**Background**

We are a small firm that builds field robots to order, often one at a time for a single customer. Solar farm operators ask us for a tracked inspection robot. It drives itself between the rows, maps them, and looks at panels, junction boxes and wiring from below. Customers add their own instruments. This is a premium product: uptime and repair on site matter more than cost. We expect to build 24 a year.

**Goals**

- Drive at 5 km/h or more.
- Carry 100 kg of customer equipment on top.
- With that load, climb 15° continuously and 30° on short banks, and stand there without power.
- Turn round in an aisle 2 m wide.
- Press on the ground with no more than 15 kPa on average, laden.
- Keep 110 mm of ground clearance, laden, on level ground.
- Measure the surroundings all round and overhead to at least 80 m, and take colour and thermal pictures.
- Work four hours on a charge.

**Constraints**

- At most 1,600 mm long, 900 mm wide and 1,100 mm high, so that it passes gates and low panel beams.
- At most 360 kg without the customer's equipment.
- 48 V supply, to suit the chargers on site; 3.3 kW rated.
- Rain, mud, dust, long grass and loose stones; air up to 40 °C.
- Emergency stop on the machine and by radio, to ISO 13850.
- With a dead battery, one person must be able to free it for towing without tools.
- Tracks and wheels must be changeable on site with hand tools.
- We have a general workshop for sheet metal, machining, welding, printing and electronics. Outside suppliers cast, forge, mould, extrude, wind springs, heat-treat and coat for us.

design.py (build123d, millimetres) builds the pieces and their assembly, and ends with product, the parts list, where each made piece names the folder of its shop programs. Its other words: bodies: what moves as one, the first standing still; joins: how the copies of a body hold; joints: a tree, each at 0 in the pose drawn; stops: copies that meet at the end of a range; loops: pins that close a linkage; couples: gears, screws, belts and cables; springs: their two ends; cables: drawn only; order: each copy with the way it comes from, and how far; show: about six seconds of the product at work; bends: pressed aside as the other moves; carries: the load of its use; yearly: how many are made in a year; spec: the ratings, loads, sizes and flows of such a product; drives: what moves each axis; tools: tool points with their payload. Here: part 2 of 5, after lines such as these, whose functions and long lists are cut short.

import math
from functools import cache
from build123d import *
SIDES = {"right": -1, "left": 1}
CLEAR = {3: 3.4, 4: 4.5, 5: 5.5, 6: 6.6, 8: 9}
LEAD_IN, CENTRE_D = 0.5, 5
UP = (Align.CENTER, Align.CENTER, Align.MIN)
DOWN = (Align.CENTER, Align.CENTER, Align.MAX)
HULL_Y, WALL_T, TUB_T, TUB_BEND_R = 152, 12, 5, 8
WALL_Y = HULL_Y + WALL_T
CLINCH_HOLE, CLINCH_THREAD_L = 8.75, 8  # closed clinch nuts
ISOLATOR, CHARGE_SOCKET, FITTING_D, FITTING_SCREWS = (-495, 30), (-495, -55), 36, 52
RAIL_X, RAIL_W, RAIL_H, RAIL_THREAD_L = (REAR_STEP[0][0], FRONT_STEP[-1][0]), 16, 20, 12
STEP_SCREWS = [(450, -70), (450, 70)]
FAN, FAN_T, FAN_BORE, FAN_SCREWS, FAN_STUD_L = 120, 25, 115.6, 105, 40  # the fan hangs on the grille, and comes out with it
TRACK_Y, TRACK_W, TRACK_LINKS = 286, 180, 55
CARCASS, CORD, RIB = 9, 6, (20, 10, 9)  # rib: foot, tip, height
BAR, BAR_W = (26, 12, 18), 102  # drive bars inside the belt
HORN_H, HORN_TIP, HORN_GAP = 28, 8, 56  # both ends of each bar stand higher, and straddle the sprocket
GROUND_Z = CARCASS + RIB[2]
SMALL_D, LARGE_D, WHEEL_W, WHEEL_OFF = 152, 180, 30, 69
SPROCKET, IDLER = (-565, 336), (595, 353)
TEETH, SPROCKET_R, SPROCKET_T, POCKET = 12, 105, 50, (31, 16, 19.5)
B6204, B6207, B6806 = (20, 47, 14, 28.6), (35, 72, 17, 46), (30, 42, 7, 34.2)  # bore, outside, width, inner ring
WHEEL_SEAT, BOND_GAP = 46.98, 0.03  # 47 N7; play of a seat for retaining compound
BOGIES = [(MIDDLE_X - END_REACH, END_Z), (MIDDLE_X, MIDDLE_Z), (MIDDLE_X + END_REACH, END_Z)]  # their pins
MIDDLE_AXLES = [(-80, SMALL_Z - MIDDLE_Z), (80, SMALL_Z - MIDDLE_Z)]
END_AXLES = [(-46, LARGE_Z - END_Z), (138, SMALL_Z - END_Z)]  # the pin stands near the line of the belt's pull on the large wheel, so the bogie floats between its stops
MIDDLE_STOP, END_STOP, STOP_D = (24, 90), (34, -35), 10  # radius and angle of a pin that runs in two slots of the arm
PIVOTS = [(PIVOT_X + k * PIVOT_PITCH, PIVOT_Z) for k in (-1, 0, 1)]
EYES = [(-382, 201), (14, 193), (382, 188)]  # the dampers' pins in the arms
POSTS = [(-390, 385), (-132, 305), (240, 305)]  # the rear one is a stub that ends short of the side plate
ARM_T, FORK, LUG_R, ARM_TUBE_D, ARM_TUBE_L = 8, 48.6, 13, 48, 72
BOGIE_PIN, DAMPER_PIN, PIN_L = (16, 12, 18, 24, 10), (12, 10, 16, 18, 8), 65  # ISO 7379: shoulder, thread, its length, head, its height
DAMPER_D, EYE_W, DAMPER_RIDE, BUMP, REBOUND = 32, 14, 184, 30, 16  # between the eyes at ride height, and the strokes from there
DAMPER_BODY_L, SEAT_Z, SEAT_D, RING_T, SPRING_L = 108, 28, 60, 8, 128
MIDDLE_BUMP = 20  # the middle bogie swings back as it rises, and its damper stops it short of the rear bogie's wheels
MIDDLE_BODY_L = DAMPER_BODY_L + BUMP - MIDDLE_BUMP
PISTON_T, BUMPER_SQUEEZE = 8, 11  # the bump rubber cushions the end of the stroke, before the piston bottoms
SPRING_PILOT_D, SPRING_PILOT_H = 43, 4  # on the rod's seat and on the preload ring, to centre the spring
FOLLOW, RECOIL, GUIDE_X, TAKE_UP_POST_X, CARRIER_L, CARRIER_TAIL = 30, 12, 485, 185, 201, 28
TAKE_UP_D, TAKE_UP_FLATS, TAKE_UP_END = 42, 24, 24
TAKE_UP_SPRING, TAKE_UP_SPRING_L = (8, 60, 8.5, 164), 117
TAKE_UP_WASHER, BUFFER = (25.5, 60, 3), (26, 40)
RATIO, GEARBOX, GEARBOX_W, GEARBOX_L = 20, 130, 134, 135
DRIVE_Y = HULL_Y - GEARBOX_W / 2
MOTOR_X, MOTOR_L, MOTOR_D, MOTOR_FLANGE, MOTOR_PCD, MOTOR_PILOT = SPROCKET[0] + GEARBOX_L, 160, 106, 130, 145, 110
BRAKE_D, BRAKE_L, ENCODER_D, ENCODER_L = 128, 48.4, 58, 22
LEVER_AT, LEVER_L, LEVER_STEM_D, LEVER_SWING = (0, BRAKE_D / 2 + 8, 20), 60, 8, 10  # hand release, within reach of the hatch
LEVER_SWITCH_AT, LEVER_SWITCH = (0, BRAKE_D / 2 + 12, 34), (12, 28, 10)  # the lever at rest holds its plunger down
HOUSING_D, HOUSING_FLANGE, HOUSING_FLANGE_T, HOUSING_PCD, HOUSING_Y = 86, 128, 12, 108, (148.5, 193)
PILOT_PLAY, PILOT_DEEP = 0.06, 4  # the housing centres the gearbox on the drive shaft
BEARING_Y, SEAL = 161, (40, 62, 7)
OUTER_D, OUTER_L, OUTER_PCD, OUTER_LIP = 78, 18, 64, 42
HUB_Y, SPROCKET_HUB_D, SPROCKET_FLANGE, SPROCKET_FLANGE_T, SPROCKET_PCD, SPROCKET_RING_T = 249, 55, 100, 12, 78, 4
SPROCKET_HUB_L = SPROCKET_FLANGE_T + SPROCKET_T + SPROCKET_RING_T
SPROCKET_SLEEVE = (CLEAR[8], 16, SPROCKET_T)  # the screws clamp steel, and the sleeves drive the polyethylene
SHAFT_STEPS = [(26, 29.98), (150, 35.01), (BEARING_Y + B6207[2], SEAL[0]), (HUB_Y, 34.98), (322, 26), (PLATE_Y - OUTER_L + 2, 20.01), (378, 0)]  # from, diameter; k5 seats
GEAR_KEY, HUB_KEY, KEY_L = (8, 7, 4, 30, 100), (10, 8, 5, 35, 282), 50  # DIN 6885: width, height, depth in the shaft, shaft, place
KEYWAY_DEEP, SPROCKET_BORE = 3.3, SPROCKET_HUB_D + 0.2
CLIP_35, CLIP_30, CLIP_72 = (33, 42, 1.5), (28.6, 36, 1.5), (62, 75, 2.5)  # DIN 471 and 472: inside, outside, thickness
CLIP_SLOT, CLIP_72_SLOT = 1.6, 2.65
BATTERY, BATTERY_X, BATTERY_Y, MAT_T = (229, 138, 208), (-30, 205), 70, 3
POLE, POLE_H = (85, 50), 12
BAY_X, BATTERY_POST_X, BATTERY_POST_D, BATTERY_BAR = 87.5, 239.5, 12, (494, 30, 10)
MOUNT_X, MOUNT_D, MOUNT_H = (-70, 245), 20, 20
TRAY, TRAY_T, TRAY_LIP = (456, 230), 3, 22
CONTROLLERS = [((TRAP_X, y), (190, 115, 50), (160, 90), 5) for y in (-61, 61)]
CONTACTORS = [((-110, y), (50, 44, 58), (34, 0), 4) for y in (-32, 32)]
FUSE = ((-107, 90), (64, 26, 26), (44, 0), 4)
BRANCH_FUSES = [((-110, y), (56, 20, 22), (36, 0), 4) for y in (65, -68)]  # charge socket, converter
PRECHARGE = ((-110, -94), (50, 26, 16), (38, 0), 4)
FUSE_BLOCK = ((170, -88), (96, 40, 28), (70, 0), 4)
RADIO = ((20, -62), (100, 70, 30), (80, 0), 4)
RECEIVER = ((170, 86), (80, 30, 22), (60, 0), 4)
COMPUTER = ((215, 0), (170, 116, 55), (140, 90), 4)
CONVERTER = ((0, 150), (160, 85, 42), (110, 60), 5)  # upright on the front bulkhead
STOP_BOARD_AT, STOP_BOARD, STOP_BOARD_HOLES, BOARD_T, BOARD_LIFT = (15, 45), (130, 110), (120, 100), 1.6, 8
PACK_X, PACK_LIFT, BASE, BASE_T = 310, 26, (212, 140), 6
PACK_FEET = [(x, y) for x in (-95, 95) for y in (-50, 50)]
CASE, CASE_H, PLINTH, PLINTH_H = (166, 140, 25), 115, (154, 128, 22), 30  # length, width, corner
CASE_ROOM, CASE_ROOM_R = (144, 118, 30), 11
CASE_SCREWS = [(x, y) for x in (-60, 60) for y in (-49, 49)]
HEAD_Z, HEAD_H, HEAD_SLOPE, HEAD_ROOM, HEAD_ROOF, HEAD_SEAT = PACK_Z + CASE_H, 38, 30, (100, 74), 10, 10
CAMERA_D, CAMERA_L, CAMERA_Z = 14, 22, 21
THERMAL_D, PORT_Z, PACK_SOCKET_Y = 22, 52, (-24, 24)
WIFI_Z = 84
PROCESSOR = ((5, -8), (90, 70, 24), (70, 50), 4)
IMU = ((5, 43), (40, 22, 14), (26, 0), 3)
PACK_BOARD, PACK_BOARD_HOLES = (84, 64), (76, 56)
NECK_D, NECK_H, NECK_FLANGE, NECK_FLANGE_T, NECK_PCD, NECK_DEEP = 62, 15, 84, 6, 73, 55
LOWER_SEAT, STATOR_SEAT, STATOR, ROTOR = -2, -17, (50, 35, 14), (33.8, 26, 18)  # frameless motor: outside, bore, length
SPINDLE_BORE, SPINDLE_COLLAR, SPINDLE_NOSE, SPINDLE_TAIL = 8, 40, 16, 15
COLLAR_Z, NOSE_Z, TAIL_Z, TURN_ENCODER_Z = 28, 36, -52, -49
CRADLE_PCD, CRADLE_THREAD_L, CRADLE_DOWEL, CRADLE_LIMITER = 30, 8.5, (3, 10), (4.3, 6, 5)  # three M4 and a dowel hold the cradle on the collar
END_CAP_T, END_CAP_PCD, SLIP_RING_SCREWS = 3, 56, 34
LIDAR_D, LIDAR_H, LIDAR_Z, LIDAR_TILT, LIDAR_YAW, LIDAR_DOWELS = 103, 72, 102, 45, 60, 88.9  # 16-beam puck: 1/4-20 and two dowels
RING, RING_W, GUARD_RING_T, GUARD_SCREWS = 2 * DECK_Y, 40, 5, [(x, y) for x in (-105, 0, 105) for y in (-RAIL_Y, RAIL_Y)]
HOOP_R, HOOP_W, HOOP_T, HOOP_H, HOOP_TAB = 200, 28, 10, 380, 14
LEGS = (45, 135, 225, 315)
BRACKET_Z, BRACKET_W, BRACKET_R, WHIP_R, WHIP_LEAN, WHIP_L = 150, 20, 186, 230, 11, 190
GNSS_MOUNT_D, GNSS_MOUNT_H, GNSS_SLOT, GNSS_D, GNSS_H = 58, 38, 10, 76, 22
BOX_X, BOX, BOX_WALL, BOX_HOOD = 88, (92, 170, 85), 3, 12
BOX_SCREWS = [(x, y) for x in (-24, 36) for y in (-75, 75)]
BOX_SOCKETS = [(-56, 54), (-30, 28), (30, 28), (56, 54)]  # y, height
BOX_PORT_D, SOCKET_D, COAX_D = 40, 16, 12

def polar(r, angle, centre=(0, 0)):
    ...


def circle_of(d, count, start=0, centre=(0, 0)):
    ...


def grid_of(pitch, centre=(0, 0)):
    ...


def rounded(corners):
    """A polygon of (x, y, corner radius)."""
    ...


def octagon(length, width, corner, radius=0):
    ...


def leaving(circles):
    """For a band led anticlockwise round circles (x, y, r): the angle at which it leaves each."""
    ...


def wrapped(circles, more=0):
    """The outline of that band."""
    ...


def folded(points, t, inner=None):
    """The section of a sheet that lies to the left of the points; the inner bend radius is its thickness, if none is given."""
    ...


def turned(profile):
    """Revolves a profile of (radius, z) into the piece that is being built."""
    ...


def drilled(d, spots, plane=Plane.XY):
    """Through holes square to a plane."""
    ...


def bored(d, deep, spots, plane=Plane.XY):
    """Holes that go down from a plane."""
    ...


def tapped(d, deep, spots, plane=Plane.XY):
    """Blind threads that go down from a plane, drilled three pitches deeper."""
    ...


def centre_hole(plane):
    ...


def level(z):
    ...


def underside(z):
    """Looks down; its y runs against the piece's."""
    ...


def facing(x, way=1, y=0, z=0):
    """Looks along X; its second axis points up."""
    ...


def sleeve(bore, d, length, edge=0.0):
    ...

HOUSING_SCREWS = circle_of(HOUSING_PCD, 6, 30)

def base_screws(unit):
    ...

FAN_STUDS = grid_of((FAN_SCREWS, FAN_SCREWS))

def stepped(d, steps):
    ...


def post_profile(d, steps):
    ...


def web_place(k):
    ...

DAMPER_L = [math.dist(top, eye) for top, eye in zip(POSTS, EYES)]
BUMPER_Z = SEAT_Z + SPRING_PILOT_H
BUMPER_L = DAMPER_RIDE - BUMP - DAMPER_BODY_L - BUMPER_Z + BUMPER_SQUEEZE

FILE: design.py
def damper_case(length, bump):
    """z runs from the upper eye toward the lower one."""
    with BuildPart() as body:
        Cylinder(12, EYE_W, rotation=(90, 0, 0))
        with Locations((0, 0, 8)):
            Box(14, EYE_W, 10, align=UP)
        with Locations((0, 0, 16)):
            Cylinder(DAMPER_D / 2, length - 16, align=UP)
        bored(22, REBOUND + PISTON_T + bump, [(0, 0)], level(length - 4))
        bored(10.1, 4, [(0, 0)], level(length))
        drilled(16, [(0, 0)], Plane.XZ)
    return body.part


def make_damper_body():
    return damper_case(DAMPER_BODY_L, BUMP)


def make_middle_damper_body():
    return damper_case(MIDDLE_BODY_L, MIDDLE_BUMP)


def piston_rod(body_length):
    """z runs from the lower eye away from the upper one."""
    piston = body_length - 4 - REBOUND - DAMPER_RIDE
    with BuildPart() as rod:
        Cylinder(13, 20, rotation=(90, 0, 0))
        Cylinder(9, FORK - 0.8, rotation=(90, 0, 0))
        turned([(0, -9), (8, -9), (8, -14), (SEAT_D / 2, 3 - SEAT_Z), (SEAT_D / 2, -SEAT_Z), (SPRING_PILOT_D / 2, -SEAT_Z), (SPRING_PILOT_D / 2, -BUMPER_Z),
                (5, -BUMPER_Z), (5, piston), (10.95, piston), (10.95, piston - PISTON_T), (0, piston - PISTON_T)])
        drilled(DAMPER_PIN[0] + 0.05, [(0, 0)], Plane.XZ)
    return rod.part


def make_damper_rod():
    return piston_rod(DAMPER_BODY_L)


def make_middle_damper_rod():
    return piston_rod(MIDDLE_BODY_L)


def make_bump_rubber():
    with BuildPart() as rubber:
        turned([(5, 0), (12, 0), (12, -6), (9, -BUMPER_L), (5, -BUMPER_L)])
    return rubber.part


def make_preload_ring():
    with BuildPart() as ring:
        Cylinder(SEAT_D / 2 + 1, RING_T, align=UP)
        with PolarLocations(SEAT_D / 2 + 1, 6):
            Box(4, 5, RING_T, align=UP, mode=Mode.SUBTRACT)  # for a hook spanner
        Cylinder(SPRING_PILOT_D / 2, RING_T + SPRING_PILOT_H, align=UP)
        Hole(DAMPER_D / 2)
    return ring.part


# ---------------------------------------------------------------- track and sprocket

BOGIE_AXLES = [END_AXLES, MIDDLE_AXLES, [(-x, z) for x, z in END_AXLES[::-1]]]
AXLES = [(x + dx, z + dz) for (x, z), axles in zip(BOGIES, BOGIE_AXLES) for dx, dz in axles] + [IDLER]
LARGE_AXLES = [AXLES[0], AXLES[5]]
BELT = [*[(*axle, LARGE_D / 2) for axle in LARGE_AXLES], (*IDLER, SMALL_D / 2), (*SPROCKET, SPROCKET_R)]


def links():
    """The place of each pitch on the belt's inside, with x pointing outward; the first lies at the back of the sprocket."""
    angles, runs = leaving(BELT), []
    for k, (x, z, r) in enumerate(BELT):
        after = BELT[(k + 1) % len(BELT)]
        sweep = (angles[k] - angles[k - 1]) % 360
        a, b = polar(r, angles[k], (x, z)), polar(after[2], angles[k], after)
        runs += [(math.radians(sweep) * (r + CORD), (x, z), (x, z), r, angles[k - 1], sweep), (math.dist(a, b), a, b, 0, angles[k], 0)]
    length = sum(run[0] for run in runs)
    start = sum(run[0] for run in runs[:-2]) + math.radians((180 - angles[-2]) % 360) * (SPROCKET_R + CORD)
    places = []
    for n in range(TRACK_LINKS):
        s = (start + n * length / TRACK_LINKS) % length
        for long, a, b, r, angle, sweep in runs:
            if s <= long:
                f = s / long
                places.append(Location(polar(r, angle + f * sweep, (a[0] + f * (b[0] - a[0]), a[1] + f * (b[1] - a[1]))), angle + f * sweep))
                break
            s -= long
    return places


def make_track():
    with BuildPart() as track:
        with BuildSketch():
            add(wrapped(BELT, CARCASS))
            add(wrapped(BELT), mode=Mode.SUBTRACT)
            with Locations(*links()):
                Polygon((CARCASS - 2, -RIB[0] / 2), (GROUND_Z, -RIB[1] / 2), (GROUND_Z, RIB[1] / 2), (CARCASS - 2, RIB[0] / 2), align=None)
        extrude(amount=TRACK_W / 2, both=True)
        with BuildSketch():
            with Locations(*links()):
                Polygon((1, -BAR[0] / 2), (1, BAR[0] / 2), (-BAR[2], BAR[1] / 2), (-BAR[2], -BAR[1] / 2), align=None)
        extrude(amount=BAR_W / 2, both=True)
        with BuildSketch(level(HORN_GAP / 2), level(-BAR_W / 2)):
            with Locations(*links()):
                Polygon((-BAR[2], -BAR[1] / 2), (-BAR[2], BAR[1] / 2), (-HORN_H, HORN_TIP / 2), (-HORN_H, -HORN_TIP / 2), align=None)
        extrude(amount=(BAR_W - HORN_GAP) / 2)
    return track.part


def sprocket_outline():
    mouth, root, deep = POCKET
    flare = (mouth - root) / 2 / deep * 5
    with BuildSketch() as outline:
        Circle(SPROCKET_R)
        with PolarLocations(SPROCKET_R, TEETH):
            add(rounded([(5, -mouth / 2 - flare, 0), (5, mouth / 2 + flare, 0), (-deep, root / 2, 6.5), (-deep, -root / 2, 6.5)]), mode=Mode.SUBTRACT)
        fillet([v for v in outline.vertices() if math.hypot(v.X, v.Y) > SPROCKET_R - 0.01 and abs(v.Y) > 1], 3)
    return outline.sketch


SPROCKET_SCREWS = circle_of(SPROCKET_PCD, 6, 30)


def make_sprocket():
    with BuildPart() as sprocket:
        extrude(sprocket_outline(), SPROCKET_T)
        Hole(SPROCKET_BORE / 2)
        drilled(SPROCKET_SLEEVE[1], SPROCKET_SCREWS)
    return sprocket.part


def make_sprocket_sleeve():
    return sleeve(*SPROCKET_SLEEVE, LEAD_IN)


def make_sprocket_ring():
    with BuildPart() as ring:
        add(sleeve(SPROCKET_HUB_D + 0.5, SPROCKET_FLANGE, SPROCKET_RING_T))
        drilled(CLEAR[8], SPROCKET_SCREWS)
    return ring.part


SPROCKET_HUB = post_profile(SPROCKET_FLANGE, [(SPROCKET_FLANGE_T, SPROCKET_HUB_D), (SPROCKET_HUB_L, 0)])


def keyway(key, length):
    """Through a hub, on its +x side."""
    Box(key[3] / 2 + KEYWAY_DEEP, key[0], 2 * length, align=(Align.MIN, Align.CENTER, Align.CENTER), mode=Mode.SUBTRACT)


def make_sprocket_hub():
    with BuildPart() as hub:
        turned(SPROCKET_HUB)
        Hole(HUB_KEY[3] / 2)
        chamfer([e for e in hub.edges().filter_by(GeomType.CIRCLE) if abs(e.radius - HUB_KEY[3] / 2) < 0.01], LEAD_IN)
        keyway(HUB_KEY, SPROCKET_HUB_L)
        drilled(8, SPROCKET_SCREWS)
    return hub.part


def shaft_profile():
    (z0, d), profile = SHAFT_STEPS[0], []
    profile += [(0, z0), (d / 2 - 1, z0), (d / 2, z0 + 1)]
    for z, next_d in SHAFT_STEPS[1:]:
        profile += [(d / 2, z), (next_d / 2 - 1, z), (next_d / 2, z + 1)] if next_d > d else [(d / 2, z - 1), (d / 2 - 1, z), (next_d / 2, z)]
        d = next_d
    return profile


SHAFT_GROOVES = (BEARING_Y - CLIP_SLOT, HUB_Y + SPROCKET_HUB_L)


def key_seat(key):
    return Plane((key[3] / 2 - key[2], 0, key[4]), (0, 0, 1), (1, 0, 0))


def groove(z, clip):
    with Locations((0, 0, z)):
        add(sleeve(clip[0], clip[1], CLIP_SLOT), mode=Mode.SUBTRACT)


def make_drive_shaft():
    with BuildPart() as shaft:
        turned(shaft_profile())
        centre_hole(underside(SHAFT_STEPS[0][0]))
        centre_hole(level(SHAFT_STEPS[-1][0]))
        for z in SHAFT_GROOVES:
            groove(z, CLIP_35)
        for key in (GEAR_KEY, HUB_KEY):
            with BuildSketch(key_seat(key)):
                SlotOverall(KEY_L, key[0])
            extrude(amount=key[1], mode=Mode.SUBTRACT)
    return shaft.part


def inner_housing_profile():
    """Outside and inside, each from the hull outward."""
    c, (y0, y1), r, flange, seat = LEAD_IN, HOUSING_Y, HOUSING_D / 2, HOUSING_FLANGE / 2, B6207[1] / 2
    top, shoulder = WALL_Y + HOUSING_FLANGE_T, BEARING_Y + B6207[2]
    return ([(r - c, y0), (r, y0 + c), (r, WALL_Y), (flange - c, WALL_Y), (flange, WALL_Y + c), (flange, top - c), (flange - c, top), (r, top), (r, y1 - c), (r - c, y1)],
            [(seat + c, y0), (seat, y0 + c), (seat, shoulder), (SEAL[1] / 2, shoulder), (SEAL[1] / 2, y1 - c), (SEAL[1] / 2 + c, y1)])


def make_inner_housing():
    outside, inside = inner_housing_profile()
    with BuildPart() as housing:
        turned(outside + inside[::-1])
        bored(CLIP_72[1], CLIP_72_SLOT, [(0, 0)], level(BEARING_Y))
        drilled(CLEAR[8], HOUSING_SCREWS)
    return housing.part


def outer_housing_profile():
    c, r, seat, floor = LEAD_IN, OUTER_D / 2, B6204[1] / 2, OUTER_L - 1.5
    return ([(r - c, 0), (r, c), (r, OUTER_L - c), (r - c, OUTER_L)],
            [(seat + c, 0), (seat, c), (seat, floor), (OUTER_LIP / 2, floor), (OUTER_LIP / 2, OUTER_L)])


def make_outer_housing():
    outside, inside = outer_housing_profile()
    with BuildPart() as housing:
        turned(outside + inside[::-1])
        drilled(6, circle_of(OUTER_PCD, 3, 180))
    return housing.part


# ---------------------------------------------------------------- bought drive: right-angle gearbox, motor, brake and encoder

MOTOR_SCREWS = circle_of(MOTOR_PCD, 4, 45)
GEARBOX_THREAD_L, GEAR_BORE = 18, 50.4
GEAR_WHEEL, GEAR_COLLAR, GEAR_PLAY = (84, 24), (52, 14, 50), 0.2  # wheel on the output, bearing collar on the input and its depth


def make_gearbox_case():
    """The output runs along y, the input along +x."""
    with BuildPart() as case:
        Box(GEARBOX, GEARBOX_W, GEARBOX)
        fillet(case.edges().filter_by(Axis.Y), 14)
        with BuildSketch(facing(GEARBOX / 2)):
            Circle(MOTOR_D / 2)
        extrude(amount=GEARBOX_L - GEARBOX / 2)
        with BuildSketch(facing(GEARBOX_L)):
            RectangleRounded(MOTOR_FLANGE, MOTOR_FLANGE, 8)
        extrude(amount=-GEARBOX_THREAD_L)
        drilled(GEAR_BORE, [(0, 0)], Plane.XZ)
        Cylinder(GEAR_WHEEL[0] / 2 + GEAR_PLAY, GEAR_WHEEL[1] + 2 * GEAR_PLAY, rotation=(90, 0, 0), mode=Mode.SUBTRACT)
        bored(40.4, GEARBOX_L, [(0, 0)], facing(GEARBOX_L))
        bored(GEAR_COLLAR[0] + 2 * GEAR_PLAY, GEAR_COLLAR[1] + 2 * GEAR_PLAY, [(0, 0)], facing(GEARBOX_L - GEAR_COLLAR[2] + GEAR_PLAY))
        bored(MOTOR_PILOT + 0.1, 4, [(0, 0)], facing(GEARBOX_L))
        bored(8, GEARBOX_THREAD_L, MOTOR_SCREWS, facing(GEARBOX_L))
        for face in (Plane.XZ, -Plane.XZ):
            bored(8, GEARBOX_THREAD_L, HOUSING_SCREWS, face.offset(GEARBOX_W / 2))
            bored(HOUSING_D + PILOT_PLAY, PILOT_DEEP, [(0, 0)], face.offset(GEARBOX_W / 2))
    return case.part


def make_gearbox_output():
    with BuildPart() as output:
        Cylinder(25, GEARBOX_W - 2 * PILOT_DEEP - 6)
        Cylinder(GEAR_WHEEL[0] / 2, GEAR_WHEEL[1])
        Hole(GEAR_KEY[3] / 2)
        keyway(GEAR_KEY, GEARBOX_W)
    return output.part


def make_gearbox_cover():
    """Shuts the idle end of the hollow output."""
    with BuildPart() as cover:
        turned([(0, -2.5), (GEAR_BORE / 2, -2.5), (GEAR_BORE / 2, 0), (GEAR_BORE / 2 + 4, 0), (GEAR_BORE / 2 + 4, 1.5), (0, 1.5)])
    return cover.part


def make_gearbox_input():
    """From here on z runs from the motor's flange toward its tail, and y is up."""
    with BuildPart() as shaft:
        with Locations((0, 0, -6)):
            Cylinder(20, GEARBOX_L - 6 - GEAR_WHEEL[0] / 2 - GEAR_PLAY, align=DOWN)
        with Locations((0, 0, -GEAR_COLLAR[2])):
            Cylinder(GEAR_COLLAR[0] / 2, GEAR_COLLAR[1], align=DOWN)
        bored(19, 42, [(0, 0)])
        Box(6, 12.3, 84, align=(Align.CENTER, Align.MIN, Align.CENTER), mode=Mode.SUBTRACT)
    return shaft.part


MOTOR_BOX = (36, 22, 34)  # socket block on top of the motor


def make_motor_stator():
    with BuildPart() as stator:
        Cylinder(MOTOR_D / 2, MOTOR_L, align=UP)
        with Locations(*[(0, 0, z) for z in range(30, MOTOR_L - 40, 15)]):
            add(sleeve(MOTOR_D - 6, MOTOR_D + 2, 6), mode=Mode.SUBTRACT)  # cooling ribs
        with BuildSketch():
            RectangleRounded(MOTOR_FLANGE, MOTOR_FLANGE, 8)
        extrude(amount=12)
        Cylinder(MOTOR_PILOT / 2, 3, align=DOWN)
        with Locations((0, MOTOR_D / 2 + MOTOR_BOX[1] / 2 - 3, MOTOR_L - MOTOR_BOX[2] / 2)):
            Box(*MOTOR_BOX)
        Hole(10)
        bored(61, MOTOR_L - 40, [(0, 0)], level(MOTOR_L - 20))
        drilled(CLEAR[8], MOTOR_SCREWS)
    return stator.part


def make_motor_rotor():
    with BuildPart() as rotor:
        turned([(0, -40), (9.5, -40), (9.5, 21), (30, 21), (30, MOTOR_L - 21), (9.5, MOTOR_L - 21), (9.5, MOTOR_L), (7, MOTOR_L),
                (7, MOTOR_L + BRAKE_L + ENCODER_L - 6), (0, MOTOR_L + BRAKE_L + ENCODER_L - 6)])
        with Locations((0, 9, -24)):
            Box(6, 6, 28)  # its key
    return rotor.part


def make_brake_body():
    with BuildPart() as body:
        Cylinder(BRAKE_D / 2, BRAKE_L, align=UP)
        chamfer(body.edges().group_by(Axis.Z)[-1], 2)
        bored(82, 8, [(0, 0)], level(8))
        Hole(15.5)
        with Locations(LEVER_AT):
            with Locations((-8.2, -3, 0), (8.2, -3, 0)):
                Box(6, 18, 16)
            Cylinder(3, 20, rotation=(0, 90, 0))
        with Locations(LEVER_SWITCH_AT):
            Box(*LEVER_SWITCH)
            with Locations((0, 9, 0)):
                Cylinder(2, LEVER_SWITCH_AT[2] - LEVER_AT[2] - LEVER_STEM_D / 2, align=DOWN)
    return body.part


def make_brake_lever():
    """It turns about x; pulled back, it latches with the brake lifted."""
    with BuildPart() as lever:
        Cylinder(7, 10, rotation=(0, 90, 0))
        Cylinder(LEVER_STEM_D / 2, LEVER_L, rotation=(-90, 0, 0), align=UP)
        with Locations((0, LEVER_L, 0)):
            Sphere(10)
        drilled(6.1, [(0, 0)], Plane.YZ)
    return lever.part


def make_brake_disc():
    with BuildPart() as disc:
        turned([(7, 0.5), (39.5, 0.5), (39.5, 7.5), (15, 7.5), (15, 20), (7, 20)])
    return disc.part


def make_motor_encoder():
    with BuildPart() as encoder:
        Cylinder(ENCODER_D / 2, ENCODER_L, align=UP)
        fillet(encoder.edges().group_by(Axis.Z)[-1], 3)
        bored(15, ENCODER_L - 4, [(0, 0)], underside(0))
    return encoder.part


# ---------------------------------------------------------------- batteries and electrics

def make_battery_mat():
    with BuildPart() as mat:
        with BuildSketch():
            RectangleRounded(BATTERY_X[1] - BATTERY_X[0] + BATTERY[0], 2 * (HULL_Y - RAIL_W) - 4, 8)
        extrude(amount=MAT_T)
    return mat.part


def make_battery():
    with BuildPart() as battery:
        with BuildSketch():
            RectangleRounded(*BATTERY[:2], 6)
        extrude(amount=BATTERY[2])
        with Locations(*[(s * POLE[0], POLE[1], BATTERY[2]) for s in (-1, 1)]):
            Cylinder(9, POLE_H, align=UP)
    return battery.part


def make_battery_bar():
    with BuildPart() as bar:
        Box(*BATTERY_BAR, align=UP)
        drilled(CLEAR[6], grid_of((2 * BATTERY_POST_X, 0)))
        drilled(6, [(x - BAY_X, 0) for x in MOUNT_X])
    return bar.part


MOUNTS = [(x, y) for x in MOUNT_X for y in (-BATTERY_Y, BATTERY_Y)]
TRAY_UNITS = [*CONTACTORS, PRECHARGE, FUSE, *BRANCH_FUSES, FUSE_BLOCK, RADIO, RECEIVER, COMPUTER]
TRAY_SCREWS = [spot for unit in TRAY_UNITS for spot in base_screws(unit)]
STOP_BOARD_SCREWS = grid_of(STOP_BOARD_HOLES, STOP_BOARD_AT)


def make_tray():
    half = TRAY[1] / 2
    with BuildPart() as tray:
        section = folded([(half, -TRAY_LIP), (half, 0), (-half, 0), (-half, -TRAY_LIP)], TRAY_T)
        extrude(Plane.YZ.offset(BAY_X) * section, TRAY[0] / 2, both=True)
        drilled(CLEAR[6], MOUNTS)
        drilled(CLEAR[4], TRAY_SCREWS)
        drilled(3, STOP_BOARD_SCREWS)
    return tray.part


UNIT_THREAD_L = 9


def unit_case(unit, fins=0, lugs=()):
    """A bought electronic unit: a case with tapped holes in its base, fins on top, and terminals or sockets (x, y, z, size)."""
    _, (length, width, height), holes, thread = unit
    with BuildPart() as case:
        with BuildSketch():
            RectangleRounded(length, width, 4)
        extrude(amount=height)
        if fins:
            with Locations((0, 0, height)):
                with GridLocations(0, width / (fins + 1), 1, fins):
                    Box(length, width / (fins + 1) / 2, 8, align=DOWN, mode=Mode.SUBTRACT)
        for x, y, z, size in lugs:
            with Locations((x, y, z)):
                Box(size, size, size)
        bored(thread, UNIT_THREAD_L, grid_of(holes), underside(0))
    return case.part


# On its top: four terminals in a row at the front, and three sockets along its middle
CONTROLLER_LUGS, CONTROLLER_PORTS = (83, 56), {"release": 10, "service": 30, "CAN": 50}


def make_controller():
    x, z = CONTROLLER_LUGS
    return unit_case(CONTROLLERS[0], 9, [(x, y, z, 16) for y in (-42, -14, 14, 42)] + [(port, 0, z - 2, 12) for port in CONTROLLER_PORTS.values()])


def make_precharge_resistor():
    return unit_case(PRECHARGE, 0, [(x, 0, 16, 6) for x in (-10, 10)])


def make_contactor():
    return unit_case(CONTACTORS[0], 0, [(x, 0, 58, 14) for x in (-15, 15)] + [(25, 0, 20, 10)])


def make_fuse():
    return unit_case(FUSE, 0, [(x, 0, 26, 14) for x in (-22, 22)])


def make_branch_fuse():
    return unit_case(BRANCH_FUSES[0], 0, [(x, 0, 22, 10) for x in (-18, 18)])


FUSE_WAYS = [-39 + 13 * k for k in range(7)]


def make_fuse_block():
    return unit_case(FUSE_BLOCK, 0, [(x, 0, 28, 8) for x in FUSE_WAYS])


def make_radio():
    return unit_case(RADIO, 6, [(50, y, 12, 8) for y in (-24, 12)] + [(50, 26, 12, 12)])


def make_receiver():
    return unit_case(RECEIVER, 0, [(-40, 0, 11, 10), (40, -7, 11, 6), (40, 7, 11, 6)])


COMPUTER_PORTS = {name: 14 * k - 49 for k, name in enumerate(("supply", "radio", "pack", "stop board", "CAN", "service", "thermal camera", "GNSS"))}


def make_computer():
    return unit_case(COMPUTER, 11, [(-85, y, 30, 12) for y in COMPUTER_PORTS.values()])


def make_converter():
    return unit_case(CONVERTER, 7, [(x, 42.5, 18, 14) for x in (-60, 60)])


def board(size, holes):
    with BuildPart() as card:
        with BuildSketch():
            RectangleRounded(*size, 3)
        extrude(amount=BOARD_T)
        drilled(3.2, grid_of(holes))
    return card.part


def make_stop_board():
    return board(STOP_BOARD, STOP_BOARD_HOLES)


def make_turntable_board():
    return board(PACK_BOARD, PACK_BOARD_HOLES)


def lid_fitting():
    """A flanged body that hangs through the rear lid."""
    with BuildPart() as body:
        with BuildSketch():
            SlotOverall(FITTING_SCREWS + 16, 44, rotation=90)
        extrude(amount=4)
        Cylinder(FITTING_D / 2, 34, align=DOWN)
        with Locations((0, -9, -34), (0, 9, -34)):
            Cylinder(5, 12, align=DOWN)
        drilled(CLEAR[5], grid_of((0, FITTING_SCREWS)))
    return body.part


KEY_STEM = (10, 8, 16, 4)  # diameter and length of the stem, and of the cam that keeps it in


def make_isolator():
    stem, long, cam, thick = KEY_STEM
    with BuildPart() as body:
        add(lid_fitting())
        bored(stem + 0.2, long, [(0, 0)], level(4))
        bored(cam + 0.2, thick + 0.2, [(0, 0)], level(4 - long + 0.1))
    return body.part


def make_isolator_key():
    with BuildPart() as key:
        stem, long, cam, thick = KEY_STEM
        turned([(0, 8), (11, 8), (11, 0), (stem / 2, 0), (stem / 2, -long), (cam / 2, -long), (cam / 2, -long - thick), (0, -long - thick)])
        with BuildSketch(level(8)):
            SlotOverall(40, 9)
        extrude(amount=12)
        fillet(key.edges().group_by(Axis.Z)[-1], 2)
    return key.part


def make_charge_socket():
    return lid_fitting()


def make_charge_cap():
    with BuildPart() as cap:
        Cylinder(17, 14, align=UP)
        fillet(cap.edges().group_by(Axis.Z)[-1], 3)
    return cap.part


def make_fan_frame():
    with BuildPart() as frame:
        with BuildSketch():
            RectangleRounded(FAN, FAN, 6)
        extrude(amount=FAN_T)
        Hole(FAN_BORE / 2)
        with Locations((0, 0, FAN_T)):
            Cylinder(21, 3.4, align=DOWN)
            Box(FAN - 2, 4.4, 3.4, align=DOWN)
            Box(4.4, FAN - 2, 3.4, align=DOWN)
        drilled(4.3, FAN_STUDS)
    return frame.part


def make_fan_rotor():
    with BuildPart() as rotor:
        with Locations((0, 0, 1)):
            Cylinder(21, FAN_T - 4.8, align=UP)
        with Locations(*[Rot(0, 0, 360 * k / 7) * Location((37, 0, 11), (35, 0, 0)) for k in range(7)]):
            Box(36, 26, 1.5)
    return rotor.part


# ---------------------------------------------------------------- sensor pack

def make_pack_base():
    with BuildPart() as base:
        extrude(rounded(octagon(*BASE, 10, 5)), BASE_T)
        drilled(CLEAR[8], PACK_FEET)
        drilled(CLEAR[5] + 0.5, CASE_SCREWS)
        drilled(CLEAR[4], base_screws(PROCESSOR))
        drilled(CLEAR[3], base_screws(IMU))
    return base.part


PACK_SPACER = (CLEAR[8], 18, PACK_LIFT)


def make_pack_spacer():
    return sleeve(*PACK_SPACER, LEAD_IN)


CASE_THREAD_L = 14


def make_pack_case():
    with BuildPart() as case:
        extrude(rounded(octagon(*PLINTH, 3)), PLINTH_H)
        extrude(level(PLINTH_H) * rounded(octagon(*CASE)), CASE_H - PLINTH_H)
        extrude(rounded(octagon(*CASE_ROOM, CASE_ROOM_R)), CASE_H, mode=Mode.SUBTRACT)
        for face in (level(CASE_H), underside(0)):
            tapped(5, CASE_THREAD_L, CASE_SCREWS, face)
        bored(THERMAL_D, 15, [(0, PORT_Z)], facing(CASE[0] / 2))
        bored(SOCKET_D, 15, [(y, PORT_Z) for y in PACK_SOCKET_Y], facing(-CASE[0] / 2, -1))
        bored(6, 15, [(0, WIFI_Z)], facing(-CASE[0] / 2, -1))
    return case.part


def camera_seats():
    """One on each sloping side, looking out and up."""
    inset = CAMERA_Z * math.tan(math.radians(HEAD_SLOPE))
    return [Rot(0, 0, 90 * k) * Location((CASE[k % 2] / 2 - inset, 0, CAMERA_Z), (0, 90 - HEAD_SLOPE, 0)) for k in range(4)]


NECK_SCREWS, NECK_BORE = circle_of(NECK_PCD, 4, 45), NECK_D + 0.1
HEAD_NOTCHES, HEAD_NOTCH_W = [((x, y), (x + math.copysign(8, x), y + math.copysign(8, y))) for x, y in CASE_SCREWS], 11

def make_camera_head():
    with BuildPart() as head:
        extrude(rounded(octagon(*CASE)), HEAD_H, taper=HEAD_SLOPE)
        with BuildSketch():
            RectangleRounded(*HEAD_ROOM, CASE_ROOM_R)
        extrude(amount=HEAD_H - HEAD_ROOF, mode=Mode.SUBTRACT)
        Hole(NECK_BORE / 2)
        drilled(4, NECK_SCREWS)
        drilled(CLEAR[5], CASE_SCREWS)
        with BuildSketch(level(HEAD_SEAT)):  # notches for the screw heads
            for ends in HEAD_NOTCHES:
                add(wrapped([(*end, HEAD_NOTCH_W / 2) for end in ends]))
        extrude(amount=HEAD_H, mode=Mode.SUBTRACT)
        with Locations(*camera_seats()):
            Cylinder(CAMERA_D / 2, CAMERA_L + 10, align=DOWN, mode=Mode.SUBTRACT)
    return head.part


def lens_barrel(d, length, bezel, proud):
    with BuildPart() as camera:
        Cylinder(d / 2 - 0.05, length, align=DOWN)
        Cylinder(bezel / 2, proud, align=UP)
        chamfer(camera.edges().group_by(Axis.Z)[-1], LEAD_IN)
        bored(d - 5, 1, [(0, 0)], level(proud))
    return camera.part


def make_camera():
    return lens_barrel(CAMERA_D, CAMERA_L, 17, 2)


def make_thermal_camera():
    return lens_barrel(THERMAL_D, 22, 30, 20)


def make_processor():
    with BuildPart() as processor:
        add(unit_case(PROCESSOR))
        bored(3, UNIT_THREAD_L, grid_of(PACK_BOARD_HOLES), level(PROCESSOR[1][2]))
    return processor.part


def make_imu():
    return unit_case(IMU)


def turntable_housing_profile():
    """Outside and inside, each from the bottom up."""
    c, r, flange, seat, lip, motor = LEAD_IN, NECK_D / 2, NECK_FLANGE / 2, (B6806[1] + BOND_GAP) / 2, 19.5, STATOR[0] / 2 + 0.025
    lower, upper = LOWER_SEAT - B6806[2], NECK_H - B6806[2]
    return ([(r - c, -NECK_DEEP), (r, c - NECK_DEEP), (r, 0), (flange - c, 0), (flange, c), (flange, NECK_FLANGE_T - 1), (flange - 1, NECK_FLANGE_T),
             (r, NECK_FLANGE_T), (r, NECK_H - c), (r - c, NECK_H)],
            [(motor + c, -NECK_DEEP), (motor, c - NECK_DEEP), (motor, STATOR_SEAT), (motor - 1, STATOR_SEAT), (motor - 1, lower), (seat + c, lower), (seat, lower + c),
             (seat, LOWER_SEAT), (lip, LOWER_SEAT), (lip, upper), (seat, upper), (seat, NECK_H - c), (seat + c, NECK_H)])


END_CAP_SCREWS, END_CAP_THREAD_L = circle_of(END_CAP_PCD, 4, 45), 9


def make_turntable_housing():
    outside, inside = turntable_housing_profile()
    with BuildPart() as housing:
        turned(outside + inside[::-1])
        drilled(CLEAR[4], NECK_SCREWS)
        tapped(3, END_CAP_THREAD_L, END_CAP_SCREWS, underside(-NECK_DEEP))
    return housing.part


ROTOR_Z = STATOR_SEAT + 2 - ROTOR[2]
SPINDLE_GROOVE = LOWER_SEAT - B6806[2] - CLIP_SLOT
CRADLE_SCREWS, CRADLE_DOWEL_AT = circle_of(CRADLE_PCD, 3, 90), polar(CRADLE_PCD / 2, 30)


def spindle_profile():
    profile, d = [(SPINDLE_TAIL / 2 - LEAD_IN, TAIL_Z), (SPINDLE_TAIL / 2, TAIL_Z + LEAD_IN)], SPINDLE_TAIL
    for z, next_d in ((ROTOR_Z, ROTOR[1] - BOND_GAP), (ROTOR_Z + ROTOR[2], B6806[0] - BOND_GAP), (NECK_H, B6806[3] - 1), (NECK_H + 1.5, SPINDLE_COLLAR)):
        profile += [(d / 2, z), (next_d / 2 - LEAD_IN, z), (next_d / 2, z + LEAD_IN)]
        d = next_d
    return profile + stepped(d, [(COLLAR_Z, SPINDLE_NOSE), (NOSE_Z, SPINDLE_BORE)])


def make_spindle():
    with BuildPart() as spindle:
        turned(spindle_profile() + [(SPINDLE_BORE / 2, TAIL_Z)])
        groove(SPINDLE_GROOVE, CLIP_30)
        tapped(4, CRADLE_THREAD_L, CRADLE_SCREWS, level(COLLAR_Z))
        bored(CRADLE_DOWEL[0], CRADLE_DOWEL[1] / 2, [CRADLE_DOWEL_AT], level(COLLAR_Z))
    return spindle.part


LIDAR_LEAD_D = 4


def make_cable_seal():
    """Drawn free: it is squeezed between the lidar's cable and the spindle's bore, and its cap sheds water off the nose."""
    r, hole = SPINDLE_BORE / 2 + 0.3, LIDAR_LEAD_D / 2
    with BuildPart() as seal:
        turned([(hole, -8), (r - 0.6, -8), (r, -7), (r, 0), (r + 2.5, 0), (r + 2.5, 0.6), (hole, 1.5)])
    return seal.part


LEAD_WAY = 20  # radius at which the leads of motor and encoder pass the end cap
GROMMET = (4, 6.5, 9, 3)  # bore, hole, outside, both lips


def make_end_cap():
    with BuildPart() as cap:
        add(sleeve(12, NECK_D, END_CAP_T))
        drilled(CLEAR[3], END_CAP_SCREWS)
        drilled(3, grid_of((SLIP_RING_SCREWS, 0)))
        drilled(GROMMET[1], grid_of((0, 2 * LEAD_WAY)))
    return cap.part


def make_grommet():
    bore, hole, outside, lip = (size / 2 for size in GROMMET)
    with BuildPart() as grommet:
        turned([(bore, -lip), (outside, -lip), (outside, 0), (hole, 0), (hole, END_CAP_T), (outside, END_CAP_T), (outside, END_CAP_T + lip), (bore, END_CAP_T + lip)])
    return grommet.part


def make_turntable_stator():
    outside, bore, stack = STATOR
    with BuildPart() as stator:
        turned([(bore / 2, 0), (bore / 2, -stack), (bore / 2 + 1.3, -stack), (bore / 2 + 2, -stack - 4), (outside / 2 - 2.6, -stack - 4), (outside / 2 - 1.6, -stack),
                (outside / 2, -stack), (outside / 2, 0), (outside / 2 - 1.6, 0), (outside / 2 - 2.6, 4), (bore / 2 + 2, 4), (bore / 2 + 1.3, 0)])
    return stator.part


def make_turntable_rotor():
    return sleeve(ROTOR[1], ROTOR[0], ROTOR[2])


def make_encoder_reader():
    with BuildPart() as reader:
        add(sleeve(29, STATOR[0], 6))
        drilled(7, [(0, LEAD_WAY)])  # the motor's leads pass here
    return reader.part


def make_encoder_ring():
    return sleeve(SPINDLE_TAIL + BOND_GAP, 28, 6)


SLIP_RING_L = 26


def make_slip_ring_body():
    with BuildPart() as body:
        with BuildSketch():
            SlotOverall(SLIP_RING_SCREWS + 10, 22)
        extrude(amount=-2.5)
        Cylinder(11, SLIP_RING_L, align=DOWN)
        bored(8.2, SLIP_RING_L - 4, [(0, 0)])
        drilled(CLEAR[3], grid_of((SLIP_RING_SCREWS, 0)))
    return body.part


SLIP_RING_STUB = 12


def make_slip_ring_rotor():
    with BuildPart() as rotor:
        with Locations((0, 0, SLIP_RING_STUB)):
            Cylinder(SPINDLE_BORE / 2 - 0.05, SLIP_RING_STUB + SLIP_RING_L - 4.5, align=DOWN)
    return rotor.part


def make_v_ring():
    """Drawn free: it is stretched onto the collar, and its lip is bent back by 1."""
    with BuildPart() as seal:
        r = SPINDLE_COLLAR / 2 - 0.6
        turned([(r, 3), (r + 1, 2.5), (r + 4.2, -1), (r + 5, -1), (r + 2.5, 3.5), (r + 5, 3.5), (r + 4.5, 8), (r, 8)])
    return seal.part


LIDAR_SEAT = Pos(0, 0, LIDAR_Z) * Rot(0, -LIDAR_TILT, 0) * Pos(0, 0, -LIDAR_H / 2)
CRADLE_FLOOR, CRADLE_FOOT_Z, CRADLE_WAY = 8, COLLAR_Z + CRADLE_LIMITER[2], (12, 16)  # the floor of the way lies 3 under the top of the nose


def make_cradle():
    seat = Plane(LIDAR_SEAT)
    with BuildPart() as cradle:
        with BuildSketch(level(NOSE_Z)):
            Circle(NECK_D / 2)
        with BuildSketch(seat.offset(-4)):
            Circle(LIDAR_D / 2 - 3)
        loft()
        with Locations(LIDAR_SEAT):
            Cylinder(LIDAR_D / 2 - 3, 4, align=DOWN)
        with Locations((0, 0, NECK_H + 2)):
            Cylinder(NECK_D / 2, NOSE_Z - NECK_H - 2, align=UP)
        bored(NECK_D - 8, COLLAR_Z, [(0, 0)], level(COLLAR_Z))  # skirt over the seal
        bored(SPINDLE_NOSE + 0.2, NOSE_Z + 4, [(0, 0)], level(NOSE_Z + 4))
        with Locations((0, CRADLE_WAY[0] / 2, CRADLE_FOOT_Z)):
            Box(CRADLE_WAY[0], LIDAR_D, CRADLE_WAY[1], align=(Align.CENTER, Align.MAX, Align.MIN), mode=Mode.SUBTRACT)  # way of the lidar's cable
        drilled(CRADLE_LIMITER[1] + 0.4, CRADLE_SCREWS)
        bored(8.2, LIDAR_Z, CRADLE_SCREWS, level(CRADLE_FOOT_Z + LIDAR_Z))
        bored(CRADLE_DOWEL[0] + 0.1, CRADLE_DOWEL[1], [CRADLE_DOWEL_AT], level(COLLAR_Z + CRADLE_DOWEL[1] / 2 + 1))
        bored(6.8, 60, [(0, 0)], seat)
        bored(12, 60, [(0, 0)], seat.offset(-CRADLE_FLOOR))
        bored(4.2, 5, grid_of((LIDAR_DOWELS, 0))[1:], seat)
    return cradle.part


LIDAR_BAND = (17, 51)


def make_lidar_base():
    with BuildPart() as base:
        Cylinder(LIDAR_D / 2, LIDAR_BAND[0], align=UP)
        chamfer(base.edges().group_by(Axis.Z)[0], 1.5)
        bored(6.35, 9, [(0, 0)], underside(0))
        bored(4.05, 6, grid_of((LIDAR_DOWELS, 0)), underside(0))
    return base.part


def make_lidar_window():
    with BuildPart() as window:
        with Locations((0, 0, LIDAR_BAND[0])):
            Cylinder(LIDAR_D / 2 - 1, LIDAR_BAND[1] - LIDAR_BAND[0], align=UP)
    return window.part


def make_lidar_top():
    with BuildPart() as top:
        with Locations((0, 0, LIDAR_BAND[1])):
            Cylinder(LIDAR_D / 2, LIDAR_H - LIDAR_BAND[1], align=UP)
        fillet(top.edges().group_by(Axis.Z)[-1], 5)
    return top.part


# ---------------------------------------------------------------- guard, antennas and junction box

LEG_R = HOOP_R - HOOP_W / 2
BRACKET_HOLES = grid_of((2 * BRACKET_R, 0), (0, BRACKET_Z))


def make_guard_ring():
    with BuildPart() as ring:
        with BuildSketch():
            RectangleRounded(RING, RING, 6)
            RectangleRounded(RING - 2 * RING_W, RING - 2 * RING_W, 12, mode=Mode.SUBTRACT)
            with PolarLocations(LEG_R, 4, LEGS[0]):
                Rectangle(HOOP_TAB + 0.3, HOOP_T + 0.3, mode=Mode.SUBTRACT)
        extrude(amount=GUARD_RING_T)
        drilled(CLEAR[6], GUARD_SCREWS + [(x - PACK_X, y) for x, y in STEP_SCREWS])
    return ring.part


def hoop(lap_z):
    """An arch, halved at the crown where it crosses the other."""
    with BuildPart() as arch:
        with BuildSketch():
            SlotOverall(2 * HOOP_H, 2 * HOOP_R, rotation=90)
            SlotOverall(2 * (HOOP_H - HOOP_W), 2 * (HOOP_R - HOOP_W), rotation=90, mode=Mode.SUBTRACT)
            Rectangle(2 * HOOP_H, 2 * HOOP_H, align=(Align.CENTER, Align.MAX), mode=Mode.SUBTRACT)
            with Locations((-LEG_R, 0), (LEG_R, 0)):
                Rectangle(HOOP_TAB, 2 * GUARD_RING_T - 1)
            with Locations((0, lap_z)):
                Rectangle(HOOP_T + 0.3, HOOP_W, mode=Mode.SUBTRACT)
        extrude(amount=HOOP_T / 2, both=True)
        drilled(CLEAR[5], BRACKET_HOLES)
        drilled(CLEAR[5], [(0, 0)], Plane.XZ)
    return arch.part


def make_lower_hoop():
    return hoop(HOOP_H)


def make_upper_hoop():
    return hoop(HOOP_H - HOOP_W)


WHIP_SEAT = Location((WHIP_R, 0, BRACKET_Z + 6), (0, WHIP_LEAN, 0))
WHIP_SHELF_T = 10


def make_antenna_bracket():
    with BuildPart() as bracket:
        side = rounded([(BRACKET_R - 9, BRACKET_Z - 18, 3), (HOOP_R + 5, BRACKET_Z - 22, 3), (WHIP_R - 12, BRACKET_Z + 2, 0),
                        (WHIP_R - 12, BRACKET_Z + 8, 0), (HOOP_R + 5, BRACKET_Z + 18, 3), (BRACKET_R - 9, BRACKET_Z + 18, 3)])
        extrude(Plane.XZ * side, BRACKET_W / 2, both=True)
        with BuildSketch(Plane(WHIP_SEAT)):
            with Locations((-6, 0)):
                SlotOverall(38, BRACKET_W + 4)
        extrude(amount=-WHIP_SHELF_T)
        with Locations((HOOP_R + 0.2, 0, BRACKET_Z)):
            Box(HOOP_W, HOOP_T + 0.4, 60, align=(Align.MAX, Align.CENTER, Align.CENTER), mode=Mode.SUBTRACT)
        drilled(CLEAR[5], [(BRACKET_R, BRACKET_Z)], Plane.XZ)
        drilled(10.4, [(0, 0)], Plane(WHIP_SEAT))
    return bracket.part


WHIP_STUD = 16


def whip(profile):
    with BuildPart() as antenna:
        turned([(0, -WHIP_STUD), (5, -WHIP_STUD), (5, 0), (9, 0), (9, 14), (7, 18), (7, 28), *profile, (0, WHIP_L)])
    return antenna.part


def make_front_antenna():
    return whip([(6.5, 30), (6.5, WHIP_L - 3), (4, WHIP_L)])


def make_rear_antenna():
    return whip([(5.5, 30), (5.5, 115), (2, 122), (2, WHIP_L - 18), (3.5, WHIP_L - 16), (3.5, WHIP_L)])


SMA_D, SMA_PITCH, SMA_L, SMA_SEAT = 6.35, 0.706, 7, 2  # 1/4-36 thread


def make_wifi_socket():
    with BuildPart() as socket:
        Cylinder(3, 12, align=DOWN)
        hexagon(8, 0, SMA_SEAT)
        Cylinder(SMA_D / 2, SMA_SEAT + SMA_L, align=UP)
    return socket.part


def make_wifi_antenna():
    with BuildPart() as antenna:
        Cylinder(5, 20, align=UP)
        with Locations(Location((0, 0, 20), (-70, 0, 0))):
            Sphere(5.5)
            Cylinder(3.5, 62, align=UP)
        bored(SMA_D, SMA_L + 0.5, [(0, 0)], underside(0))
    return antenna.part


GNSS_FLOOR, GNSS_SPIGOT, GNSS_THREAD_L = 6, 3, 10


def make_gnss_mount():
    with BuildPart() as mount:
        r = GNSS_MOUNT_D / 2
        turned([(0, -GNSS_SLOT), (r - 6, -GNSS_SLOT), (r + 2, 0), (r, 10), (r, GNSS_MOUNT_H - 5), (r + 5, GNSS_MOUNT_H), (r - 4, GNSS_MOUNT_H),
                (r - 4, GNSS_FLOOR), (8, GNSS_FLOOR), (8, GNSS_MOUNT_H - GNSS_SPIGOT), (0, GNSS_MOUNT_H - GNSS_SPIGOT)])
        with PolarLocations(0, 2, 0, 180):
            Box(2 * GNSS_MOUNT_D, HOOP_T + 0.4, GNSS_SLOT, align=DOWN, mode=Mode.SUBTRACT)
        Hole(CLEAR[5] / 2)
    return mount.part


def make_gnss_antenna():
    with BuildPart() as antenna:
        Cylinder(GNSS_D / 2, GNSS_H, align=UP)
        fillet(antenna.edges().group_by(Axis.Z)[-1], 3)
        Cylinder(GNSS_MOUNT_D / 2 - 4.2, GNSS_SPIGOT, align=DOWN)
        bored(5, GNSS_THREAD_L, [(0, 0)], underside(-GNSS_SPIGOT))
    return antenna.part


BOX_FACE_X = BOX_HOOD - BOX[0] / 2


def make_junction_box():
    length, width, height = BOX
    with BuildPart() as box:
        Box(length, width, height, align=UP)
        fillet(box.edges().filter_by(Axis.X).group_by(Axis.Z)[-1], 8)
        for x0, x1 in ((-length / 2, BOX_FACE_X), (BOX_FACE_X + BOX_WALL, length / 2 - BOX_WALL)):  # under the hood, and inside
            with BuildSketch(Plane.YZ.offset(x0)):
                RectangleRounded(width - 2 * BOX_WALL, 2 * (height - BOX_WALL), 5)
            extrude(amount=x1 - x0, mode=Mode.SUBTRACT)
        with Locations(*BOX_SCREWS):
            Box(16, 16, 16, align=UP)
        bored(5, 12, BOX_SCREWS, underside(0))
        bored(SOCKET_D + 0.2, BOX_WALL, [(-y, z) for y, z in BOX_SOCKETS], facing(BOX_FACE_X, -1))
        bored(22.3, BOX_WALL, [(0, 0)], level(height))  # 22 mm stop button
    return box.part


def make_stop_body():
    with BuildPart() as body:
        Cylinder(14.75, 11, align=UP)
        fillet(body.edges().group_by(Axis.Z)[-1], 1.2)
        Cylinder(11, 13, align=DOWN)
        bored(18.3, 6, [(0, 0)], level(11))
    return body.part


def make_stop_head():
    with BuildPart() as head:
        with Locations((0, 0, 20)):
            Cylinder(15, 19, align=UP)
        fillet(head.edges().group_by(Axis.Z)[-1], 7)
        with Locations((0, 0, 10)):
            Cylinder(9, 10, align=UP)
    return head.part


def make_stop_contacts():
    with BuildPart() as contacts:
        Box(29.5, 29.5, 6, align=DOWN)
        Box(19.7, 38, 34, align=DOWN)
    return contacts.part


def make_socket():
    """M12 panel socket, IEC 61076-2-101."""
    with BuildPart() as socket:
        Cylinder(SOCKET_D / 2, 15, align=DOWN)
        Cylinder(10, 4, align=UP)
        bored(12, 9, [(0, 0)], level(4))
    return socket.part


PLUG_L = 46


def make_plug():
    with BuildPart() as plug:
        turned([(0, -4), (6, -4), (6, 4), (8.5, 4), (8.5, 17), (7, 18), (7, 34), (4.5, PLUG_L), (0, PLUG_L)])
    return plug.part


def make_angled_plug():
    with BuildPart() as plug:
        turned([(0, -4), (6, -4), (6, 4), (8.5, 4), (8.5, 14), (7, 15), (7, 29), (0, 29)])
        with Locations(Location((0, 0, 22), (0, 90, 0))):
            Cone(6.5, 4.5, 30, align=UP)
    return plug.part


def make_knob():
    with BuildPart() as knob:
        with BuildSketch(level(10)):
            Circle(16)
            with PolarLocations(19, 7):
                Circle(5.5, mode=Mode.SUBTRACT)
        extrude(amount=10)
        Cylinder(7, 10, align=UP)
        Cylinder(3, 16, align=DOWN)
    return knob.part


# ---------------------------------------------------------------- standard parts

def hexagon(flats, z, height, mode=Mode.ADD):
    with BuildSketch() as section:
        RegularPolygon(flats / 2, 6, major_radius=False)
    extrude(level(z) * section.sketch, height, mode=mode)


@cache
def cap_screw(d, length):
    head, key = {3: (5.5, 2.5), 4: (7, 3), 5: (8.5, 4), 6: (10, 5), 6.35: (9.5, 4.8), 8: (13, 6), 10: (16, 8)}[d]
    with BuildPart() as screw:
        Cylinder(head / 2, d, align=UP)
        Cylinder(d / 2, length, align=DOWN)
        hexagon(key, 0.45 * d, d, Mode.SUBTRACT)
    return screw.part


@cache
def button_screw(d, length):
    head, key = {3: (5.7, 2), 4: (7.6, 2.5), 5: (9.5, 3), 6: (10.5, 4), 8: (14, 5)}[d]
    with BuildPart() as screw:
        turned([(0, -length), (d / 2, -length), (d / 2, 0), (head / 2, 0), (head / 2, 0.1 * d), (0.43 * head, 0.27 * d), (0.7 * key, 0.55 * d), (0, 0.55 * d)])
        hexagon(key, 0.15 * d, d, Mode.SUBTRACT)
    return screw.part


def make_flanged_screw():
    with BuildPart() as screw:
        add(button_screw(6, 20))
        add(sleeve(6, 13.6, 1.2))
    return screw.part


def make_wheel_screw():
    with BuildPart() as screw:
        Cylinder(12, 2, align=UP)
        Cylinder(4, 18, align=DOWN)
        hexagon(13, 2, 5.3)
    return screw.part


@cache
def nut(d, flats, height, collar=0):
    with BuildPart() as piece:
        hexagon(flats, 0, height)
        if collar:
            Cylinder(0.45 * flats, collar, align=UP)
        Hole(d / 2)
    return piece.part


def make_clinch_nut():
    with BuildPart() as piece:
        turned([(3, -1.4), (CLINCH_HOLE / 2, -1.4), (CLINCH_HOLE / 2, 0), (5.5, 0), (5.5, 12.7), (0, 12.7), (0, CLINCH_THREAD_L), (3, CLINCH_THREAD_L)])
    return piece.part


def pin(d, length):
    with BuildPart() as piece:
        Cylinder(d / 2, length, align=UP)
        chamfer(piece.edges().filter_by(GeomType.CIRCLE), d / 10)
    return piece.part


def make_fan_stud():
    with BuildPart() as stud:
        Cylinder(2, FAN_STUD_L, align=UP)
        chamfer(stud.edges().group_by(Axis.Z)[-1], 0.45)
    return stud.part


def make_stop_dowel():
    """A slotted spring pin, as driven in."""
    with BuildPart() as piece:
        Cylinder(STOP_D / 2 + 0.02, PIN_L)
        chamfer(piece.edges().filter_by(GeomType.CIRCLE), 0.6)
        Hole(STOP_D / 2 - 2)
        Box(STOP_D, 1, PIN_L, align=(Align.MAX, Align.CENTER, Align.CENTER), mode=Mode.SUBTRACT)
    return piece.part


def shoulder_screw(size):
    d, thread, long, head, high = size
    with BuildPart() as screw:
        turned([(0, -long), (thread / 2, -long), (thread / 2, 0), (d / 2, 0), (d / 2, PIN_L), (head / 2, PIN_L), (head / 2, PIN_L + high), (0, PIN_L + high)])
        hexagon(d / 2, PIN_L + high / 3, high, Mode.SUBTRACT)
    return screw.part


def flanged_bush(size):
    """Sold oversize for a reamed H7 bore."""
    bore, outside, length, flange, t = size
    inner, outer = bore / 2 + 0.02, outside / 2 + 0.03
    with BuildPart() as bush:
        turned([(inner, t - length), (outer - 0.4, t - length), (outer, t - length + 0.8), (outer, 0), (flange / 2, 0), (flange / 2, t), (inner + t / 2, t), (inner, t / 2)])
    return bush.part


@cache
def inner_ring(size):
    return sleeve(size[0], size[3], size[2])


@cache
def outer_ring(size):
    return sleeve(size[3] + 0.6, size[1], size[2])


def circlip(size):
    with BuildPart() as clip:
        add(sleeve(*size))
        Box(5, size[1], size[2], align=(Align.CENTER, Align.MAX, Align.MIN), mode=Mode.SUBTRACT)
    return clip.part


def parallel_key(key):
    with BuildPart() as piece:
        with BuildSketch():
            SlotOverall(KEY_L, key[0])
        extrude(amount=key[1])
    return piece.part


def make_shaft_seal():
    """Drawn free: lips and rubber coat stand proud of their seats."""
    r, outside, w = SEAL[0] / 2 - 0.4, SEAL[1] / 2 + 0.1, SEAL[2]
    with BuildPart() as seal:
        turned([(r, 0.3), (r + 1.5, 0), (outside, 0), (outside, w), (outside - 3, w), (outside - 3, 2), (r + 2.5, 2), (r + 2.5, w - 0.5), (r + 1.5, w - 0.5), (r, 5), (r + 1.4, 2), (r, 0.8)])
    return seal.part


TNC_D, TNC_PITCH, TNC_Z, COAX_PLUG_L = 11.1, 0.907, (5, 13), 30  # 7/16-28 thread, from and to


def make_coax_socket():
    with BuildPart() as socket:
        Cylinder(COAX_D / 2, 8, align=DOWN)
        hexagon(16, 0, 3)
        Cylinder(TNC_D / 2, TNC_Z[1], align=UP)
    return socket.part


def make_coax_plug():
    r, (z0, z1) = TNC_D / 2, TNC_Z
    with BuildPart() as plug:
        turned([(0, z1), (r, z1), (r, z0), (7.5, z0), (7.5, 19), (4.5, 21), (4, COAX_PLUG_L), (0, COAX_PLUG_L)])
    return plug.part


def make_tray_mount():
    with BuildPart() as mount:
        Cylinder(MOUNT_D / 2, MOUNT_H, align=UP)
        Cylinder(3, 8, align=DOWN)
        bored(6, 8, [(0, 0)], level(MOUNT_H))
    return mount.part


def lock_nut(d):
    return nut(d, *{4: (7, 3.2, 5), 5: (8, 4.7, 6.2), 8: (13, 6.8, 9.2), 10: (16, 8.4, 11.4), 12: (18, 10.8, 14.4)}[d])


def insert(d):
    with BuildPart() as piece:
        Cylinder((d + 1) / 2, 8, align=DOWN)
        Hole(d / 2)
    return piece.part


# ---------------------------------------------------------------- places; of each pair the right one comes first

HANDS = list(SIDES.values())


def abreast(x, y, z):
    """For a piece that is drawn in the side view."""
    return Location((x, y, z), (90, 0, 0))


def outward(spots, y):
    """On both sides of the robot, with z pointing away from its middle."""
    return [Location((x, s * y, z), (-90 * s, 0, 0)) for s in HANDS for x, z in spots]


def inward(spots, y):
    return [place * Rot(180, 0, 0) for place in outward(spots, y)]


def paired(spots, off):
    """Back to back about the middle of each track, the outer one first."""
    return [place for pair in zip(outward(spots, TRACK_Y + off), inward(spots, TRACK_Y - off)) for place in pair]


def upright(spots, z, frame=Location()):
    return [frame * Pos(x, y, z) for x, y in spots]


def hanging(spots, z, frame=Location()):
    return [place * Rot(180, 0, 0) for place in upright(spots, z, frame)]


def shifted(places, z):
    return [place * Pos(0, 0, z) for place in places]


SMALL_AXLES = [axle for axle in AXLES if axle not in LARGE_AXLES]
CAPPED = [PIVOTS[0], PIVOTS[2]]
STATIONS = [abreast(x, s * TRACK_Y, z) for s in HANDS for x, z in BOGIES]
BEAMS = [place * Rot(0, turn, 0) for place, turn in zip(STATIONS, 2 * [0, 0, 180])]
ARM_PLATES = [[place * Pos(0, 0, z) for place in STATIONS[k::3] for z in (FORK / 2, -FORK / 2 - ARM_T)] for k in range(3)]
WEBS = [place * web_place(n % 3) * Rot(90, 0, 0) * Pos(0, 0, -ARM_T / 2) for n, place in enumerate(STATIONS)]
DAMPERS = [Location((top[0], s * TRACK_Y, top[1]), (0, math.degrees(math.atan2(eye[0] - top[0], eye[1] - top[1])), 0))
           for s in HANDS for top, eye in zip(POSTS, EYES)]
RODS = [place * Pos(0, 0, length) for place, length in zip(DAMPERS, 2 * DAMPER_L)]
SPRINGS = shifted(RODS, -SEAT_Z - SPRING_L)
TAKE_UPS = [facing(TAKE_UP_POST_X, 1, s * TRACK_Y, IDLER[1]).location for s in HANDS]
TAKE_UP_SPRINGS = shifted(TAKE_UPS, TAKE_UP_FLATS / 2 + TAKE_UP_WASHER[2])
TAKE_UP_NUTS = shifted(TAKE_UP_SPRINGS, TAKE_UP_SPRING_L + TAKE_UP_WASHER[2])
CARRIER_TAILS = shifted(TAKE_UPS, IDLER[0] - CARRIER_L - TAKE_UP_POST_X)
MOTORS = [facing(MOTOR_X, 1, s * DRIVE_Y, SPROCKET[1]).location for s in HANDS]
LEVERS = [place * Pos(LEVER_AT) for place in shifted(MOTORS, MOTOR_L)]
SHAFTS = outward([SPROCKET], 0)
